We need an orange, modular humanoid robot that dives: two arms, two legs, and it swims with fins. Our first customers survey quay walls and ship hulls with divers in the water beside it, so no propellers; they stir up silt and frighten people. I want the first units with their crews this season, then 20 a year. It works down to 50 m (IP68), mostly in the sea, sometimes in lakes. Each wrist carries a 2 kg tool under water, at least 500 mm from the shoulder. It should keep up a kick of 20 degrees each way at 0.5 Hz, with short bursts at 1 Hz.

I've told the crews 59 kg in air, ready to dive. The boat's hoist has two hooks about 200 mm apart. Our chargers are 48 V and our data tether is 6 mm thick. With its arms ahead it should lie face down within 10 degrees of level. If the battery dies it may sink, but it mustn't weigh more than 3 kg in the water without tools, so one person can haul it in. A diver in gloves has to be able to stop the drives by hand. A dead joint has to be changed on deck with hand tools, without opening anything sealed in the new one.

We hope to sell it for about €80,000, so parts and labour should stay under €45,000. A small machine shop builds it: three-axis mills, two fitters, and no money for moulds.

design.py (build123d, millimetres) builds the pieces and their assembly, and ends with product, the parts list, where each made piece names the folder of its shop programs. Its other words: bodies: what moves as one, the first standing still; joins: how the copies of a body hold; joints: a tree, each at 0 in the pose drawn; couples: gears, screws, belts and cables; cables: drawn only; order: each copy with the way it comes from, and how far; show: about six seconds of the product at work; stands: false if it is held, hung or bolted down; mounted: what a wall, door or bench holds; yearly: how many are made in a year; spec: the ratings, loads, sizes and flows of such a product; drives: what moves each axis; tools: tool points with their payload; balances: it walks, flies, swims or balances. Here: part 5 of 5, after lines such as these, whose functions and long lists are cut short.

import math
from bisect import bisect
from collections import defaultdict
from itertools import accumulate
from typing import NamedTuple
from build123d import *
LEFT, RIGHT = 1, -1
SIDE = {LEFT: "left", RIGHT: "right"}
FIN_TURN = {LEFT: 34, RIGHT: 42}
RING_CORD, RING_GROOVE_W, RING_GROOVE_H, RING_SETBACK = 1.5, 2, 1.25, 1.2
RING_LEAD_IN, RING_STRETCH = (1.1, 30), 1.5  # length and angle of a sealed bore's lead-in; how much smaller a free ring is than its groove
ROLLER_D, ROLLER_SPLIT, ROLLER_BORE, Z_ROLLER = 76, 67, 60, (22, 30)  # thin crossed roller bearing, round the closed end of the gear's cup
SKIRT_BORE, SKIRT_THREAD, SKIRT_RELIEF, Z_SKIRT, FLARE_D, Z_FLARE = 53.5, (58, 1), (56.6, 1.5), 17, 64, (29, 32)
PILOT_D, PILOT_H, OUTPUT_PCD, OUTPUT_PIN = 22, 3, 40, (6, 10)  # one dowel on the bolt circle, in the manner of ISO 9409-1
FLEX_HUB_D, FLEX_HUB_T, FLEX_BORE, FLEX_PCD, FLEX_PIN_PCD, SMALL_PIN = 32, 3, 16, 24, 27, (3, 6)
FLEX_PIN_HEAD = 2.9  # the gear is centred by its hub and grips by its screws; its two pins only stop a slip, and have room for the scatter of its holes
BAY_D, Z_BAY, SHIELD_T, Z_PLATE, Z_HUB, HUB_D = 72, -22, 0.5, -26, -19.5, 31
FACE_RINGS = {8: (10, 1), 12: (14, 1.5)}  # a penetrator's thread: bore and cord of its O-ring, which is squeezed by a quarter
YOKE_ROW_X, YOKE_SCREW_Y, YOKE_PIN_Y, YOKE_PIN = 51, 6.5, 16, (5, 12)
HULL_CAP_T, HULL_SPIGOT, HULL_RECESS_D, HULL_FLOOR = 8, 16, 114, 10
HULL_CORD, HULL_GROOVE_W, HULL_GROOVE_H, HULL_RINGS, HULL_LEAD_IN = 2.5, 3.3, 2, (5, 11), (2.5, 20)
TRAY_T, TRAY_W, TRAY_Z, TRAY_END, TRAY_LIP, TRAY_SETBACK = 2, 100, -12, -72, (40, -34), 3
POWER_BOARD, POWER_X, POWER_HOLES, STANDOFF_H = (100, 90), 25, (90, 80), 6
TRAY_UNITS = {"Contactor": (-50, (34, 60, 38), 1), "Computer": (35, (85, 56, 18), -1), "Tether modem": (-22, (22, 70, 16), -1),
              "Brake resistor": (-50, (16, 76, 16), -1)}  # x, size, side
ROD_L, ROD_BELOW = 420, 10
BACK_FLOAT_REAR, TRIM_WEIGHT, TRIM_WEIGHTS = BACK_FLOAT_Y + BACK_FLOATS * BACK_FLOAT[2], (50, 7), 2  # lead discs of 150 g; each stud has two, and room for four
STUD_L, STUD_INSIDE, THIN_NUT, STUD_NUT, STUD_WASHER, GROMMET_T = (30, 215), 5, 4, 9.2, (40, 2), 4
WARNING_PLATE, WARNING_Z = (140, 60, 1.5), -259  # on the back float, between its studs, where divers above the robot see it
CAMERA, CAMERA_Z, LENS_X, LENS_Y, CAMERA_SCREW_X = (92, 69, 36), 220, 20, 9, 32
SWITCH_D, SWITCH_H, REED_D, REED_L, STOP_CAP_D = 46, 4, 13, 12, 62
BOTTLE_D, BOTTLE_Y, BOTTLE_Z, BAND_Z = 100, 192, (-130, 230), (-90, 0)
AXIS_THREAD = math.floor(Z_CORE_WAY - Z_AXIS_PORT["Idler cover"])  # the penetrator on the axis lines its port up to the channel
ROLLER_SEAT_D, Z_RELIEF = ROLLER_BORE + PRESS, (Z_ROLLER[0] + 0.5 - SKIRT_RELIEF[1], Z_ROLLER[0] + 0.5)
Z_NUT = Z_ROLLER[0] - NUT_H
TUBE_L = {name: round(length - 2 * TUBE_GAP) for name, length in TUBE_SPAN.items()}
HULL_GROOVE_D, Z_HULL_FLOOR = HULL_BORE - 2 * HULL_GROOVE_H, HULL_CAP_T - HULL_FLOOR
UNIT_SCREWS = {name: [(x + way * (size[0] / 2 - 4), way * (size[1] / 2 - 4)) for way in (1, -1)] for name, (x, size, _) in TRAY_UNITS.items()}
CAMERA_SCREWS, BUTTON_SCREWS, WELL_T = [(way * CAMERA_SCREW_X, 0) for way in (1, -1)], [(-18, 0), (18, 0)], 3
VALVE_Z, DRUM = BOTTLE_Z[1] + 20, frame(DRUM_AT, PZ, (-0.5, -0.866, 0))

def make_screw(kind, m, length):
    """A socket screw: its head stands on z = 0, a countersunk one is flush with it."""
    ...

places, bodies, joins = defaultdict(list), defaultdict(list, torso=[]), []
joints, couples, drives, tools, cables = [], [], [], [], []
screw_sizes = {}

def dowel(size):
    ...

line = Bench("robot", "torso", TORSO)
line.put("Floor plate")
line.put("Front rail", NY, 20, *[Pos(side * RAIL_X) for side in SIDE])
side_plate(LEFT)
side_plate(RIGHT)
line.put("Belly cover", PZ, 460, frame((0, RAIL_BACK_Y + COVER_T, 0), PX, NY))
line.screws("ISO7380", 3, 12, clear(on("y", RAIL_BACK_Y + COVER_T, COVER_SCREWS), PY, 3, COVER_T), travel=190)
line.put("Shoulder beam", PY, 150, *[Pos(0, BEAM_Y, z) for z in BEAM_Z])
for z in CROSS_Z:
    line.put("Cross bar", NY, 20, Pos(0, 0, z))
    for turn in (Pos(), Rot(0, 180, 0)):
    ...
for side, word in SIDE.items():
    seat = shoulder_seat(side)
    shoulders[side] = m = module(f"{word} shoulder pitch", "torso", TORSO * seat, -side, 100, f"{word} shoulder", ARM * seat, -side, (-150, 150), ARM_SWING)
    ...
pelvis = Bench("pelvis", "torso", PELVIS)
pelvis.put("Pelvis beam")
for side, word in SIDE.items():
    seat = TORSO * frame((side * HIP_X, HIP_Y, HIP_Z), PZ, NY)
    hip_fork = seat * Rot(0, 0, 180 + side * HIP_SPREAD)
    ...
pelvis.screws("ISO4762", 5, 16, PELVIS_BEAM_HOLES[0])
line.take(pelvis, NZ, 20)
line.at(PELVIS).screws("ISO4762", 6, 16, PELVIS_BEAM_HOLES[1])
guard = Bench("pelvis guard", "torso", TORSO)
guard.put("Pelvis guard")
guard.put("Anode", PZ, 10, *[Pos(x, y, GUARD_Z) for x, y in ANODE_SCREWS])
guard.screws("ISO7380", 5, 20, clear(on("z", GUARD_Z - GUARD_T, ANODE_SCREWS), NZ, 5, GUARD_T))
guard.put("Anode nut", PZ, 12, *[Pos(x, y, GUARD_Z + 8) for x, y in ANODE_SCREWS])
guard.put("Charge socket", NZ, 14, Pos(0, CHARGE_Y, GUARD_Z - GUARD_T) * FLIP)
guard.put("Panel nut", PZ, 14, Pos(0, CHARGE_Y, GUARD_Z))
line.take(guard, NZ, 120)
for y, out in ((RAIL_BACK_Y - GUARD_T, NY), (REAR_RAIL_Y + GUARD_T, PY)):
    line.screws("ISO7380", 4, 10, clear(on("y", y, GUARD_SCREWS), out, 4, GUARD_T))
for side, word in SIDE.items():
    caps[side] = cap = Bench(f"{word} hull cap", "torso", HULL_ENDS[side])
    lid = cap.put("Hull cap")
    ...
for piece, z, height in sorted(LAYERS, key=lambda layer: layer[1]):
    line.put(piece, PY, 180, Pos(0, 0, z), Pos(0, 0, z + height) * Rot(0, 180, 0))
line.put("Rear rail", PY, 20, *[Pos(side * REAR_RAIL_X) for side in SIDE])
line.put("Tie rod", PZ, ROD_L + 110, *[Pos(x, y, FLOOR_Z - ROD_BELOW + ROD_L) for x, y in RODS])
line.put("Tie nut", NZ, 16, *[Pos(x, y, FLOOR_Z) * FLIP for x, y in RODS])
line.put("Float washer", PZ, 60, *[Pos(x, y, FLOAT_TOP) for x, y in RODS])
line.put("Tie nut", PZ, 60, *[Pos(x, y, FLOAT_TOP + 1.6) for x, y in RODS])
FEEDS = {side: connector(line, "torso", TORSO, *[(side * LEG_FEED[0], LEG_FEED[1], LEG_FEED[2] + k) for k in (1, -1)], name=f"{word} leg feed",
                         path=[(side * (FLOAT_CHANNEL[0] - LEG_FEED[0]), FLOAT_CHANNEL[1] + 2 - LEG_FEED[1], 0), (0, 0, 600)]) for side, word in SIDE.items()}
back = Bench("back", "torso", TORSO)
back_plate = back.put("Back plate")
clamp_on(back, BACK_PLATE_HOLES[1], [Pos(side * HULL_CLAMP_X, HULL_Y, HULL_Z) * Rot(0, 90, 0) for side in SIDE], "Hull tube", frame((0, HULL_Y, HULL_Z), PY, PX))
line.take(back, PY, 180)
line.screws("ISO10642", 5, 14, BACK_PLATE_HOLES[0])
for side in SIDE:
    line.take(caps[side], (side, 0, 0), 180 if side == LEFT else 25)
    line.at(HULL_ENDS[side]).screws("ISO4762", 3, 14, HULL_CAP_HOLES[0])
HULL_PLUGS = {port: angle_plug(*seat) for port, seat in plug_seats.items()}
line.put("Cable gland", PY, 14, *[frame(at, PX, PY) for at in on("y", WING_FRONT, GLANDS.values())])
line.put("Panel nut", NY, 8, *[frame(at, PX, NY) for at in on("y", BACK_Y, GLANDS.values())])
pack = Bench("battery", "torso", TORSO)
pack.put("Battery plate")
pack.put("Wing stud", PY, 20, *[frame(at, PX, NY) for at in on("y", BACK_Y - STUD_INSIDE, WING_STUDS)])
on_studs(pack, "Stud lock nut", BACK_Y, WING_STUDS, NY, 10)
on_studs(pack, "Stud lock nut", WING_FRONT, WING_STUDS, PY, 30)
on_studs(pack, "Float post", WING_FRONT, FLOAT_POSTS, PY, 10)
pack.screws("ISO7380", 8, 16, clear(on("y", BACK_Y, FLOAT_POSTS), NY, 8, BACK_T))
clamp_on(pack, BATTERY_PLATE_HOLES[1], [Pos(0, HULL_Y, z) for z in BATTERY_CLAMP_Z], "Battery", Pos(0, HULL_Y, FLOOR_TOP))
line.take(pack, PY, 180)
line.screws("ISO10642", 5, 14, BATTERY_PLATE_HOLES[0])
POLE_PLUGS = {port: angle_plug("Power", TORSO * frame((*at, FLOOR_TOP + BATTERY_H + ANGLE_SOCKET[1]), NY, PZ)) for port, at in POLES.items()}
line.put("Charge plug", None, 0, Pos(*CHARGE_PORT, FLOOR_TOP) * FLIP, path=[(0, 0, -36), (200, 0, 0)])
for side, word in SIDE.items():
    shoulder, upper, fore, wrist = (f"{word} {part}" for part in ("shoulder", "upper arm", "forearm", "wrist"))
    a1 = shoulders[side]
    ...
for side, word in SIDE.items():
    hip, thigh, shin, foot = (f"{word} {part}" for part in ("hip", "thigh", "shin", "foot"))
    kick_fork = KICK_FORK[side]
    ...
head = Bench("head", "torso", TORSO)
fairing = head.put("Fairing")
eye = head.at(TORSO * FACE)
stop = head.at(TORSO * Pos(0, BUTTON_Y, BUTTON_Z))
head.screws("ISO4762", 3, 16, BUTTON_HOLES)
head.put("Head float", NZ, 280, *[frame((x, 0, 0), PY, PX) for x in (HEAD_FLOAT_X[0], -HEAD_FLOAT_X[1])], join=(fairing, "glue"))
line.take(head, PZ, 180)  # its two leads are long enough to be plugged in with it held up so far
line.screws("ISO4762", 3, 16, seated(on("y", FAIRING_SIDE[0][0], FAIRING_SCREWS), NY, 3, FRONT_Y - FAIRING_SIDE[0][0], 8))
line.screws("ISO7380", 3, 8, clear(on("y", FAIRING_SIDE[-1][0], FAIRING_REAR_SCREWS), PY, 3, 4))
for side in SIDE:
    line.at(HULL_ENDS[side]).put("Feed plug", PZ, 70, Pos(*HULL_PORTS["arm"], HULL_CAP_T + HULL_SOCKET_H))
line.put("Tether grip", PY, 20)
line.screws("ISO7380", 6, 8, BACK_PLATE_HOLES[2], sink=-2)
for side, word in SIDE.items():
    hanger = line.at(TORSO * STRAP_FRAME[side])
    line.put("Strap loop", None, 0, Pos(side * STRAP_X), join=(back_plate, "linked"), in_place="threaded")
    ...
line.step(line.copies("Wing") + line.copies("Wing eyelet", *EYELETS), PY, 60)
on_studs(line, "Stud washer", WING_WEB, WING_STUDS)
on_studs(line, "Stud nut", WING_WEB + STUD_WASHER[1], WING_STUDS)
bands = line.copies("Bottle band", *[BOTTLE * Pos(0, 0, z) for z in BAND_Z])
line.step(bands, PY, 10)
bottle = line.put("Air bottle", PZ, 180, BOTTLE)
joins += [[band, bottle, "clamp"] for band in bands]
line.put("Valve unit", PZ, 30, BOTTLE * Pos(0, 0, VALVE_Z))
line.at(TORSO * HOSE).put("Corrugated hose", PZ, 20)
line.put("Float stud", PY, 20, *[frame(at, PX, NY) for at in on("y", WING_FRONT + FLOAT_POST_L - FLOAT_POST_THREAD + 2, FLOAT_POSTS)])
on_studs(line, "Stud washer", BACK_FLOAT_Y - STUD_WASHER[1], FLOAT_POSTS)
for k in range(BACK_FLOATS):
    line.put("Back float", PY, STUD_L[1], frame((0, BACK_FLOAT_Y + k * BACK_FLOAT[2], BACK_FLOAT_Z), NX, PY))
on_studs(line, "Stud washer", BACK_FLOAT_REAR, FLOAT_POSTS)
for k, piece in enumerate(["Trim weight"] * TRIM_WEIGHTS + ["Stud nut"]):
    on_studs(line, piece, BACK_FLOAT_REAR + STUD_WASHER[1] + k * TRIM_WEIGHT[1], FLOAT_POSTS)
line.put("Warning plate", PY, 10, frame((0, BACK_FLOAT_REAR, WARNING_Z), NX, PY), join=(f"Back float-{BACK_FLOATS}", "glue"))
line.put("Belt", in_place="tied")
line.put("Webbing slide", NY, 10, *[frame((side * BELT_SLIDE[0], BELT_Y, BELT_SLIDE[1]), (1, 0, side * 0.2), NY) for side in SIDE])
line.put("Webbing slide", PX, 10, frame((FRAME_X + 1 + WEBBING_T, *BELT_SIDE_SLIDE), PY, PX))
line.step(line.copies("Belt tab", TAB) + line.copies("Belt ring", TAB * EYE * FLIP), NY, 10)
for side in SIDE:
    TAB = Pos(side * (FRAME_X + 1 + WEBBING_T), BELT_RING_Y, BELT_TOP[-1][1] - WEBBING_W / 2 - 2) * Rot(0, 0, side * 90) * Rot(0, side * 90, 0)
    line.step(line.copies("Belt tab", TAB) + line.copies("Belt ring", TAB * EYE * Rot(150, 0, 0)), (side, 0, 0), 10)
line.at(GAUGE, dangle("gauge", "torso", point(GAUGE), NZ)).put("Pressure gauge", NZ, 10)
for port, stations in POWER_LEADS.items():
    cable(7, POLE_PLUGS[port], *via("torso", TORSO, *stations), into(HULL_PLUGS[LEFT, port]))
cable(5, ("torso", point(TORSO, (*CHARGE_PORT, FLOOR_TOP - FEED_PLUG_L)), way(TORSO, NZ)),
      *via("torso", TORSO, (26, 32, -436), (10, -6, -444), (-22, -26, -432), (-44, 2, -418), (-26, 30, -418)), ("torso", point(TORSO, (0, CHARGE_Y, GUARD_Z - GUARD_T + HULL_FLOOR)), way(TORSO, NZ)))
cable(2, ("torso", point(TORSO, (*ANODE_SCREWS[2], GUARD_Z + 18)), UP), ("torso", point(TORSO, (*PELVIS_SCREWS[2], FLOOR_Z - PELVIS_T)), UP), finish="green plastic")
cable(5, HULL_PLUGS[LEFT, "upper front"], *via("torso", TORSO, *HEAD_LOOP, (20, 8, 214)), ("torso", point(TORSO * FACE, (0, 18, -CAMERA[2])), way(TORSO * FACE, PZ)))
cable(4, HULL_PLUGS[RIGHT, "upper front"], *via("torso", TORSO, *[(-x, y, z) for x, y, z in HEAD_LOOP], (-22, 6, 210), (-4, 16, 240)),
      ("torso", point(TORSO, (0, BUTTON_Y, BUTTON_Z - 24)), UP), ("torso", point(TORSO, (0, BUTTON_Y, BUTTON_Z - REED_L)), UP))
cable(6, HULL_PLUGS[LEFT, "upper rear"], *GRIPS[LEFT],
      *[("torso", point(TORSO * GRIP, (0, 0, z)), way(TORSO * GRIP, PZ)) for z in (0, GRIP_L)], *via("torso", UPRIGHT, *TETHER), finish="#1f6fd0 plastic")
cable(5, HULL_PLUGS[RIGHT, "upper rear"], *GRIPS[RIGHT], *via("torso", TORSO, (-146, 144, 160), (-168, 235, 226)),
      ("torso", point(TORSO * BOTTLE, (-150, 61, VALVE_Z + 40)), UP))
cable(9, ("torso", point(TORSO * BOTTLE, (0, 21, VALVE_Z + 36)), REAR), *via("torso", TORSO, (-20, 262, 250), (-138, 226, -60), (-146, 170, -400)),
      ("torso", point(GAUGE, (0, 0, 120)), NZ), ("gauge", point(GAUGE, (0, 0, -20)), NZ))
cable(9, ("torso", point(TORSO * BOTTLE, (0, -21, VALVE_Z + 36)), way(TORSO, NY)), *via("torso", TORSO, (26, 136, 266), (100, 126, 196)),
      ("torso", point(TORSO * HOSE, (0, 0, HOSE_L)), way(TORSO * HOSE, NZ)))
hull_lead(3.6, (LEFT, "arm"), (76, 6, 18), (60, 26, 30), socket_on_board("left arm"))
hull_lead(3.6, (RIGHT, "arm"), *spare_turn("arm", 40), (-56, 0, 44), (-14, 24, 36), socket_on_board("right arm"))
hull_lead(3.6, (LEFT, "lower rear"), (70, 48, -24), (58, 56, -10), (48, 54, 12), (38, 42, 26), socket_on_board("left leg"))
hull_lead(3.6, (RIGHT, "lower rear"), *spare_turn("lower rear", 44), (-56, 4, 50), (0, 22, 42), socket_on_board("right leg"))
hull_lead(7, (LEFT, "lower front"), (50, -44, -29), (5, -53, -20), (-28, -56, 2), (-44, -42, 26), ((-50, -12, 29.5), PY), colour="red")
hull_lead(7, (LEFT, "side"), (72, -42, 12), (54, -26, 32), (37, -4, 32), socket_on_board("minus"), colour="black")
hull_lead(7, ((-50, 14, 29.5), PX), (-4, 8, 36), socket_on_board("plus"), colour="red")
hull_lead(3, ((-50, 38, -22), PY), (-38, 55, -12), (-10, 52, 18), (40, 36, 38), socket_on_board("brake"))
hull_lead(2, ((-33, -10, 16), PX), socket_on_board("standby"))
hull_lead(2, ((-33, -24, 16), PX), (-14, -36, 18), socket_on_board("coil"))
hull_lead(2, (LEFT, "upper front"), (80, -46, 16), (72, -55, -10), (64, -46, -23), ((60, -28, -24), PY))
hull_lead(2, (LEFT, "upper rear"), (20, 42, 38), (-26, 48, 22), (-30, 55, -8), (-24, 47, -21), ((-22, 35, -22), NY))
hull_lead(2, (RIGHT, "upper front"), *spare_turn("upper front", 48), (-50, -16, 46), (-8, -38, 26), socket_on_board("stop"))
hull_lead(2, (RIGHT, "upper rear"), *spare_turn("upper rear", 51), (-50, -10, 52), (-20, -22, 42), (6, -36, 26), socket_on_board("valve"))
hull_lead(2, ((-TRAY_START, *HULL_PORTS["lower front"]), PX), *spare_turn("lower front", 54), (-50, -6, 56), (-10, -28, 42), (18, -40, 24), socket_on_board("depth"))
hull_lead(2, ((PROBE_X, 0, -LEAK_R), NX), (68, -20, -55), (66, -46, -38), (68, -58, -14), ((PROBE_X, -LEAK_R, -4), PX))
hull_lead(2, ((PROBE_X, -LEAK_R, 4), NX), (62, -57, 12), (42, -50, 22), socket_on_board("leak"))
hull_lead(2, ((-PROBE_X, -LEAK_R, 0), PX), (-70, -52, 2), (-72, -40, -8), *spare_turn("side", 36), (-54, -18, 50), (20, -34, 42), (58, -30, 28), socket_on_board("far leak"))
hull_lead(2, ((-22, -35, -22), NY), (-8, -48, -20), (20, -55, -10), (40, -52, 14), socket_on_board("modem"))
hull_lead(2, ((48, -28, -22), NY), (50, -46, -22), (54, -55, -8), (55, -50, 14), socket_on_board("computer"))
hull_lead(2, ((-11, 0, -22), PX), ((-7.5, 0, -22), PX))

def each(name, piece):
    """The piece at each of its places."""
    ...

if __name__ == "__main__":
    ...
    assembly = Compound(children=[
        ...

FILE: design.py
        *each("Button screw M4x16", make_screw(*screw_sizes["Button screw M4x16"])),  # Button screw M4x16
        *each("Button screw M4x25", make_screw(*screw_sizes["Button screw M4x25"])),  # Button screw M4x25
        *each("Button screw M5x16", make_screw(*screw_sizes["Button screw M5x16"])),  # Button screw M5x16
        *each("Button screw M5x20", make_screw(*screw_sizes["Button screw M5x20"])),  # Button screw M5x20
        *each("Button screw M6x8", make_screw(*screw_sizes["Button screw M6x8"])),  # Button screw M6x8
        *each("Button screw M8x16", make_screw(*screw_sizes["Button screw M8x16"])),  # Button screw M8x16
        *each("Tapping screw 2.9x13", make_screw(*screw_sizes["Tapping screw 2.9x13"])),  # Tapping screw 2.9x13
    ])

ALUMINIUM, SHEET, ACETAL = "aluminium 6061-T6", "aluminium 5052-H32", "acetal (POM)"
FOAM = "foam"  # rigid closed-cell PVC foam for 50 m
ORANGE, WHITE, GREY, BLACK, CARBON, CLOTH = "#d9701e paint", "white paint", "#a9abad anodised", "#15171c anodised", "#1d1e21 plastic", "#121316 fabric"
MOTOR = "frameless brushless motor 60 mm, 48 V 146 W, 0.45 N m, 1.4 N m peak, 3100 rpm"
REDUCER = "strain wave reducer set, size 20, long cup, high torque, {}:1"
ROLLER = "crossed roller bearing 60 x 76 x 8"
CONNECTOR = "push-pull underwater in-line connector with bend reliefs, keyed, 6 poles, 60 V 8 A each"
FEED_CONNECTOR = "wet-mate bulkhead connector M12 x 1.5 with its moulded plug, keyed, 6 poles, 60 V 8 A each"
ANGLE_CONNECTOR = "wet-mate bulkhead connector M12 x 1.5 with its latching right-angle plug, keyed, 6 poles, 60 V 8 A each"
POWER_CONNECTOR = "wet-mate power connector M12 x 1.5 with its latching right-angle plug, keyed for its pole, 1 pole, 60 V 80 A"
STOP = "magnetic stop switch 24 V 1 A, potted, with a pull-off cap"
SLING = "sewn lifting strap, 50 mm webbing, 10 kN, with its ring and slide"
LIMB_TUBE = "carbon fibre tube 55 x 51 x {}, glass-lined, slotted"
JACKET = "diver's wing jacket, 20 l, with grommets, belt, rings, bottle bands and inflator hose"
CAMERA_UNIT = "underwater stereo camera 5 V 2 W"
A4 = {"material": "stainless steel 316", "finish": "stainless steel"}
# Screws are A4-80, and 12.9 in the dry gearing. Those without a nylon-insert nut go in with thread locker, which also seals the bare threads
DRY_SCREWS = {name: {"material": "alloy steel", "finish": "blackened steel"} for name in ("Cap screw M3x12", "Cap screw M5x8")}


def made(folder, material, finish, **more):
    return {"folder": folder, "material": material, "finish": finish, **more}


def bought(name, material, finish, grams, **more):
    return {"bought": name, "material": material, "finish": finish, "grams": grams, **more}


def thread(d, pitch, start, end, male=False):
    return {"male": male, "d": d, "pitch": pitch, "from": list(start), "to": list(end)}


HULL_THREAD = [thread(12, 1.5, (0, 0, 0), (0, 0, -HULL_FLOOR), male=True)]


def unit_threads(name):
    up = TRAY_UNITS[name][2]
    face = TRAY_Z - TRAY_T * (up < 0)
    return [thread(3, 0.5, (x, y, face), (x, y, face + 8 * up)) for x, y in UNIT_SCREWS[name]]


def stroke(kicking, arms, seconds):
    """Half a beat of the flutter kick, the knee bending with the hip, with a position of both arms."""
    other = SIDE[-kicking]
    move = {f"{SIDE[kicking]} hip kick": 48, f"{SIDE[kicking]} knee": 36, f"{other} hip kick": 6, f"{other} knee": 2}
    for side, word in SIDE.items():
        move |= {f"{word} {axis}": angle for axis, angle in arms.items()} | {f"{word} fin turn": 8 - FIN_TURN[side], f"{word} hip spread": 7}
    return {"move": move, "seconds": seconds}


REACH = {"shoulder pitch": 120, "shoulder spread": 10, "elbow": 20, "wrist roll": 80}
SWEEP = {"shoulder pitch": 70, "shoulder spread": 85, "elbow": 55, "wrist roll": -80}
GLIDE = {"shoulder pitch": -10, "shoulder spread": 14, "elbow": 0, "wrist roll": 0}

product = {
    "name": "Diving humanoid",
    "yearly": 20,
    "pieces": {
        "Housing left": made("housing_left", ALUMINIUM, GREY),
        "Housing right": made("housing_right", ALUMINIUM, GREY),
        "Front cap": made("front_cap", ALUMINIUM, GREY),
        "Idler cover": made("idler_cover", ALUMINIUM, GREY),
        "Socket cover": made("socket_cover", ALUMINIUM, GREY),
        "Bearing plate": made("bearing_plate", ALUMINIUM, GREY),
        "Bearing carrier": made("bearing_carrier", ALUMINIUM, GREY),
        "Encoder spindle": made("encoder_spindle", ALUMINIUM, GREY),
        "Output flange": made("output_flange", "stainless steel 316", "stainless steel", threads=[thread(*SKIRT_THREAD, (0, 0, Z_SKIRT), (0, 0, Z_RELIEF[0]), male=True)]),
        "Bearing nut": made("bearing_nut", ALUMINIUM, GREY, threads=[thread(*SKIRT_THREAD, (0, 0, Z_NUT), (0, 0, Z_ROLLER[0]))]),
        "Motor shaft": made("motor_shaft", "alloy steel 42CrMo4", "blackened steel"),
        "Magnet shield": made("magnet_shield", "galvanised steel DX51D", "zinc steel"),
        "Driver board": made("driver_board", "FR4", "green plastic"),
        "Fork cheek": made("fork_cheek", ALUMINIUM, GREY),
        "Hip cheek": made("hip_cheek", ALUMINIUM, GREY),
        "Fork base": made("fork_base", ALUMINIUM, GREY),
        "Tube socket": made("tube_socket", ALUMINIUM, GREY),
        "Shoulder hub": made("shoulder_hub", ALUMINIUM, GREY),
        "Shoulder socket": made("shoulder_socket", ALUMINIUM, GREY),
        "Shoulder bracket": made("shoulder_bracket", ALUMINIUM, GREY),
        "Idler bush": made("idler_bush", ACETAL, "white plastic"),
        "Hip yoke": made("hip_yoke", ALUMINIUM, BLACK),
        "Shoulder tube": made("shoulder_tube", ALUMINIUM, BLACK),
        "Ankle hub": made("ankle_hub", ALUMINIUM, BLACK),
        "Foot plate": made("foot_plate", ALUMINIUM, BLACK),
        "Fin clamp": made("fin_clamp", SHEET, BLACK),
        "Hinge sleeve left": made("hinge_sleeve_left", "PA12", ORANGE),
        "Hinge sleeve right": made("hinge_sleeve_right", "PA12", ORANGE),
        "Roll sleeve left": made("roll_sleeve_left", "PA12", ORANGE),
        "Roll sleeve right": made("roll_sleeve_right", "PA12", ORANGE),
        "Shoulder sleeve left": made("shoulder_sleeve_left", "PA12", ORANGE),
        "Shoulder sleeve right": made("shoulder_sleeve_right", "PA12", ORANGE),
        "Tube collar": made("tube_collar", "PA12", ORANGE),
        "Shoulder plate": made("shoulder_plate", "PA12", ORANGE),
        "End collar": made("end_collar", "PA12", ORANGE),
        "Fork shell": made("fork_shell", "PA12", ORANGE),
        "Hip cap": made("hip_cap", "PA12", ORANGE),
        "Fairing": made("fairing", "PA12", ORANGE),
        "Fork shell plain": made("fork_shell_plain", "PA12", ORANGE),
        "Fork shell rear": made("fork_shell_rear", "PA12", ORANGE),
        "Hip shell": made("hip_shell", "PA12", ORANGE),
        "Hip shell plain": made("hip_shell_plain", "PA12", ORANGE),
        "Foot": made("foot", "PA12", WHITE),
        "Front rail": made("front_rail", ALUMINIUM, BLACK),
        "Rear rail": made("rear_rail", ALUMINIUM, BLACK),
        "Cross bar": made("cross_bar", ALUMINIUM, BLACK),
        "Shoulder beam": made("shoulder_beam", ALUMINIUM, BLACK),
        "Bar bracket": made("bar_bracket", ALUMINIUM, BLACK),
        "Back plate": made("back_plate", ALUMINIUM, BLACK),
        "Battery plate": made("battery_plate", ALUMINIUM, BLACK),
        "Float post": made("float_post", ALUMINIUM, BLACK),
        "Floor plate": made("floor_plate", ALUMINIUM, BLACK),
        "Pelvis beam": made("pelvis_beam", ALUMINIUM, BLACK),
        "Side plate left": made("side_plate_left", ALUMINIUM, BLACK),
        "Side plate right": made("side_plate_right", ALUMINIUM, BLACK),
        "Pelvis guard": made("pelvis_guard", SHEET, BLACK),
        "Belly cover": made("belly_cover", SHEET, ORANGE),
        "Tray": made("tray", SHEET, "aluminium"),
        "Hull tube": made("hull_tube", ALUMINIUM, GREY),
        "Hull cap": made("hull_cap", ALUMINIUM, GREY),
        "Hull saddle": made("hull_saddle", ACETAL, "black plastic"),
        "Hull strap": made("hull_strap", ACETAL, "black plastic"),
        "Float": made("float", FOAM, "#d9701e plastic"),

        "Spacer float": made("spacer_float", FOAM, "#d9701e plastic"),
        "Chest float": made("chest_float", FOAM, "#d9701e plastic"),
        "Head float": made("head_float", FOAM, "#d9701e plastic"),
        "Back float": made("back_float", FOAM, "#121316 plastic"),
        "Power board": made("power_board", "FR4", "green plastic"),
        "Stator": bought(MOTOR, "copper", "copper", 150),
        "Rotor": bought(MOTOR, "steel", "dark grey paint", 52),
        "Circular spline i100": bought(REDUCER.format(100), "steel", "steel", 95),
        "Flexspline i100": bought(REDUCER.format(100), "steel", "steel", 40),
        "Wave generator i100": bought(REDUCER.format(100), "steel", "steel", 95),
        "Circular spline i80": bought(REDUCER.format(80), "steel", "steel", 95),
        "Flexspline i80": bought(REDUCER.format(80), "steel", "steel", 40),
        "Wave generator i80": bought(REDUCER.format(80), "steel", "steel", 95),
        "Circular spline i50": bought(REDUCER.format(50), "steel", "steel", 95),
        "Flexspline i50": bought(REDUCER.format(50), "steel", "steel", 40),
        "Wave generator i50": bought(REDUCER.format(50), "steel", "steel", 95),
        "Output bearing inner": bought(ROLLER, "steel", "steel", 38),
        "Output bearing outer": bought(ROLLER, "steel", "steel", 52),
        "Motor bearing inner": {"bought": "BEARING 6803"},
        "Motor bearing outer": {"bought": "BEARING 6803"},
        "Wave washer": bought("wave washer 21 x 25.6 x 0.4 for bearing preload, 4 waves, 0.9 free, 125 N at 0.5", "spring steel", "steel", 0.5, flexible=True),
        "Grease seal": bought("shaft seal 17 x 23 x 3, NBR", "rubber NBR", "black rubber", 1),
        "Rotary seal": bought("spring-loaded PTFE rotary lip seal 50 x 58 x 4", "PTFE", "white plastic", 4, flexible=True),
        "Front O ring": {"bought": f"ORING {ROLLER_D - 2 * RING_GROOVE_H - RING_STRETCH:g}x{RING_CORD}", "material": "rubber NBR"},
        "Rear O ring": {"bought": f"ORING {BAY_D - 2 * RING_GROOVE_H - RING_STRETCH:g}x{RING_CORD}", "material": "rubber NBR"},
        "Hull O ring": {"bought": f"ORING {HULL_GROOVE_D - 2}x{HULL_CORD}", "material": "rubber NBR"},
        "Motor encoder ring": bought("two-track nonius encoder disc 14 x 30, 32 and 31 pole pairs of 1.28 mm, on a steel carrier", "steel", "dark grey plastic", 7),
        "Output encoder magnet": bought("diametric encoder magnet 6 x 2.5", "neodymium", "nickel", 0.5),
        "Lead grommet": bought("push-in rubber grommet 6 x 8", "rubber EPDM", "black rubber", 0.2),
        "Cable gland": {"bought": "GLAND M12", **A4},
        "Panel nut": bought("gland lock nut M12 x 1.5", "stainless steel 316", "stainless steel", 2, threads=[thread(12, 1.5, (0, 0, 0), (0, 0, 3))]),
        "Port O ring": {"bought": "ORING {}x{}".format(*FACE_RINGS[8]), "material": "rubber NBR"},
        "Hull port O ring": {"bought": "ORING {}x{}".format(*FACE_RINGS[12]), "material": "rubber NBR"},
        "Elbow penetrator": bought("potted swivel elbow cable penetrator M8 x 1", "stainless steel 316", BLACK, 6,
                                   threads=[thread(8, 1, (0, 0, 0), (0, 0, -5), male=True)]),
        "Vacuum plug": bought("vacuum test plug M12 x 1.5", "stainless steel 316", "stainless steel", 20, threads=HULL_THREAD),
        "Charge socket": bought("wet-mate charge socket M12 x 1.5 with key plug, 60 V 10 A", "stainless steel 316", "stainless steel", 30, threads=HULL_THREAD),
        "Blanking plug": bought(CONNECTOR, "brass", "chrome", 14),
        "Module penetrator": bought("potted cable penetrator M8 x 1", "stainless steel 316", BLACK, 4, threads=[thread(8, 1, (0, 0, 0), (0, 0, -5), male=True)]),
        "Axis penetrator": bought("potted cable penetrator M8 x 1, long thread", "stainless steel 316", BLACK, 5,
                                  threads=[thread(8, 1, (0, 0, 0), (0, 0, -AXIS_THREAD), male=True)]),
        "Depth sensor": bought("depth sensor 10 bar 3.3 V, M12 x 1.5", "stainless steel 316", "stainless steel", 16, threads=HULL_THREAD),
        "Test plug": bought("socket screw plug M8 x 1", "stainless steel 316", "stainless steel", 3, threads=[thread(8, 1, (0, 0, 0), (0, 0, -5), male=True)]),
        "Hull socket": bought(FEED_CONNECTOR, "stainless steel 316", "black rubber", 35, threads=HULL_THREAD),
        "Feed plug": bought(FEED_CONNECTOR, "rubber CR", "black rubber", 14),
        "Charge plug": bought("moulded wet-mate plug, keyed, 4 poles, 60 V 10 A", "rubber CR", "black rubber", 14),
        "Angle socket": bought(ANGLE_CONNECTOR, "stainless steel 316", "stainless steel", 22, threads=HULL_THREAD),
        "Angle plug": bought(ANGLE_CONNECTOR, "rubber CR", "black rubber", 9),
        "Power socket": bought(POWER_CONNECTOR, "stainless steel 316", "stainless steel", 26, threads=HULL_THREAD),
        "Power plug": bought(POWER_CONNECTOR, "rubber CR", "black rubber", 14),
        **{name: bought(LIMB_TUBE.format(length), "carbon fibre", CARBON, round(0.52 * length)) for name, length in TUBE_L.items()},
        "Fin blade": bought("carbon fin blade, short", "carbon fibre", "#3c3f3d plastic", 190),
        "Fin rail": bought("fin edge rail", "rubber", "white plastic", 28),
        "Fin tip trim": bought("fin tip trim", "rubber", "white plastic", 7),
        "Cable socket": bought(CONNECTOR, "brass", "chrome", 34),
        "Cable plug": bought(CONNECTOR, "brass", "chrome", 38),
        "Cable boot": bought(CONNECTOR, "rubber", "black rubber", 2),
        "Battery": bought("subsea lithium battery 48 V 15 Ah 60 A in its housing, with sockets, protection board, thermistor, fuse and key input", "aluminium",
                          "dark grey paint", 5200),
        "Contactor": bought("contactor 48 V 80 A, coil 12 V 2 W", "ABS", "dark grey plastic", 140, threads=unit_threads("Contactor")),
        "Computer": bought("single-board computer 5 V 10 W with heat spreader", "ABS", "dark grey plastic", 110, threads=unit_threads("Computer")),
        "Tether modem": bought("two-wire tether modem 5 V 2 W", "ABS", "dark grey plastic", 40, threads=unit_threads("Tether modem")),
        "Brake resistor": bought("aluminium-clad wirewound brake resistor 4.7 ohm 50 W, 48 V", "aluminium", "aluminium", 40, threads=unit_threads("Brake resistor")),
        "Leak probe": bought("self-adhesive leak probe 3.3 V", "FR4", "white plastic", 1),
        "Standoff": bought("hexagon spacer M3 x 10", "brass", "brass", 2, threads=[thread(3, 0.5, (0, 0, 0), (0, 0, STANDOFF_H + 4))]),
        "Stereo camera": bought(CAMERA_UNIT, "aluminium", "#8d96a3 paint", 380,
                                threads=[thread(4, 0.7, (x, y, -CAMERA[2]), (x, y, 9 - CAMERA[2])) for x, y in CAMERA_SCREWS]),
        "Camera window": bought(CAMERA_UNIT, "glass", "#1c2740 plastic", 4),
        "Stop button": bought(STOP, "acetal (POM)", "black plastic", 20, threads=[thread(3, 0.5, (x, y, 0), (x, y, SWITCH_H)) for x, y in BUTTON_SCREWS]),
        "Stop cap": bought(STOP, "aluminium", "#cfc8bb anodised", 30),
        "Tether grip": bought("woven cable grip for 6 mm tether with an aramid core, 2 kN, with an eye", "stainless steel 316", "stainless steel", 20),
        "Anode": bought("zinc disc anode 36 x 8", "zinc", "grey paint", 50),  # on bare spots of the guard, with a bonding lead to the frame
        "Wing": bought(JACKET, "fabric", CLOTH, 1100),
        "Wing eyelet": bought(JACKET, "stainless steel 316", "stainless steel", 3),
        "Air bottle": bought("carbon-wrapped air bottle 2 l 300 bar", "carbon fibre", CARBON, 1400, threads=[thread(18, 1.5, (0, 0, VALVE_Z), (0, 0, BOTTLE_Z[1]))]),
        "Bottle band": bought(JACKET, "fabric", CLOTH, 70),
        "Valve unit": bought("regulator with motor-driven fill and vent valve, 12 V 6 W", "aluminium", "#3a3c40 paint", 900,
                             threads=[thread(18, 1.5, (0, 0, 0), (0, 0, -18), male=True)]),
        "Corrugated hose": bought(JACKET, "rubber", "black rubber", 90),
        "Pressure gauge": bought("submersible pressure gauge 400 bar", "brass", "chrome", 170),
        "Lifting strap left": bought(SLING, "fabric", CLOTH, 60),
        "Lifting strap right": bought(SLING, "fabric", CLOTH, 60),
        "Strap loop": bought(SLING, "fabric", CLOTH, 10),
        "Belt": bought(JACKET, "fabric", CLOTH, 70),
        "Belt tab": bought(JACKET, "fabric", CLOTH, 10),
        "Lifting ring": bought(SLING, "stainless steel 316", "stainless steel", 41),
        "Belt ring": bought(JACKET, "stainless steel 316", "stainless steel", 41),
        "Webbing slide": bought(JACKET, "stainless steel 316", "stainless steel", 34),
        "Strap slide": bought(SLING, "stainless steel 316", "stainless steel", 34),
        "Strap buckle": bought(SLING, "acetal (POM)", "black plastic", 4),
        "Tie rod": {"bought": f"ROD M6x{ROD_L}", **A4},
        "Float washer": bought("mudguard washer 6.4 x 24", "stainless steel 316", "stainless steel", 5),
        "Tie nut": {"bought": "ISO7040 M6", **A4},
        "Anode nut": {"bought": "ISO7040 M5", **A4},
        "Fin nut": {"bought": "ISO10511 M4", **A4},
        "Fin washer": {"bought": "ISO7089 M4", **A4},
        "Wing stud": {"bought": f"ROD M8x{STUD_L[0]}", **A4},
        "Float stud": {"bought": f"ROD M8x{STUD_L[1]}", **A4},
        "Stud lock nut": {"bought": "ISO4035 M8", **A4},
        "Stud nut": {"bought": "ISO7040 M8", **A4},
        "Stud washer": bought("mudguard washer 8.4 x 40", "stainless steel 316", "stainless steel", 19),
        "Trim weight": bought("coated lead trim weight {} x {}, bore 9".format(*TRIM_WEIGHT), "lead", "black paint", 150),
        "Warning plate": bought("engraved warning plate {} x {} x {}, keep clear of fins and raised limbs".format(*WARNING_PLATE), "ABS", "yellow plastic", 13),
        "Stepped pin": bought("stepped locating pin {} m6 x {}, head {}".format(*SMALL_PIN, FLEX_PIN_HEAD), "stainless steel 420", "stainless steel", 0.3),
        **{dowel(size): {"bought": "ISO2338 {}x{}".format(*size), **A4} for size in (SMALL_PIN, YOKE_PIN, OUTPUT_PIN)},
        **{name: {"bought": f"{kind} {'M' * (kind != 'TAPPING')}{m}x{length}", **DRY_SCREWS.get(name, A4)} for name, (kind, m, length) in screw_sizes.items()},
    },
    "bodies": bodies,
    "joins": joins,
    "joints": joints,  # the controller sets the ranges; it also keeps a hanging arm's wrist off the frame, and the fins off each other
    "couples": couples,
    "drives": drives,  # at their rated torque they keep up a kick of 20 degrees each way at 0.65 Hz; 1 Hz is for a burst of a few strokes
    "tools": tools,
    "cables": cables,
    "order": line.steps,
    "show": [stroke(LEFT, REACH, 1.2), stroke(RIGHT, SWEEP, 1), stroke(LEFT, GLIDE, 1), stroke(RIGHT, REACH, 1.2), stroke(LEFT, SWEEP, 1),
             {"move": {d["joint"]: 0 for d in drives}, "seconds": 1.2}],
    # It swims. Hulls, limbs and floats lift 66.7 kg in the sea, so it is 1 kg heavy with the wing empty: the valve unit sinks it, holds its depth or raises it.
    # The trim weights come off for fresh water, or move between the upper and lower studs to level it. Each tool has its own float; the wing bears the rest, and is filled on a stop.
    # With the arms ahead its centre of buoyancy lies 70 mm toward the back from its centre of mass, and it lies prone, its head 7 degrees up.
    "balances": True,
    "stands": False,
    "mounted": ["Lifting ring-1", "Lifting ring-2"],
    "spec": {"grams": 59000, "volts": 48, "ip": 68},
}
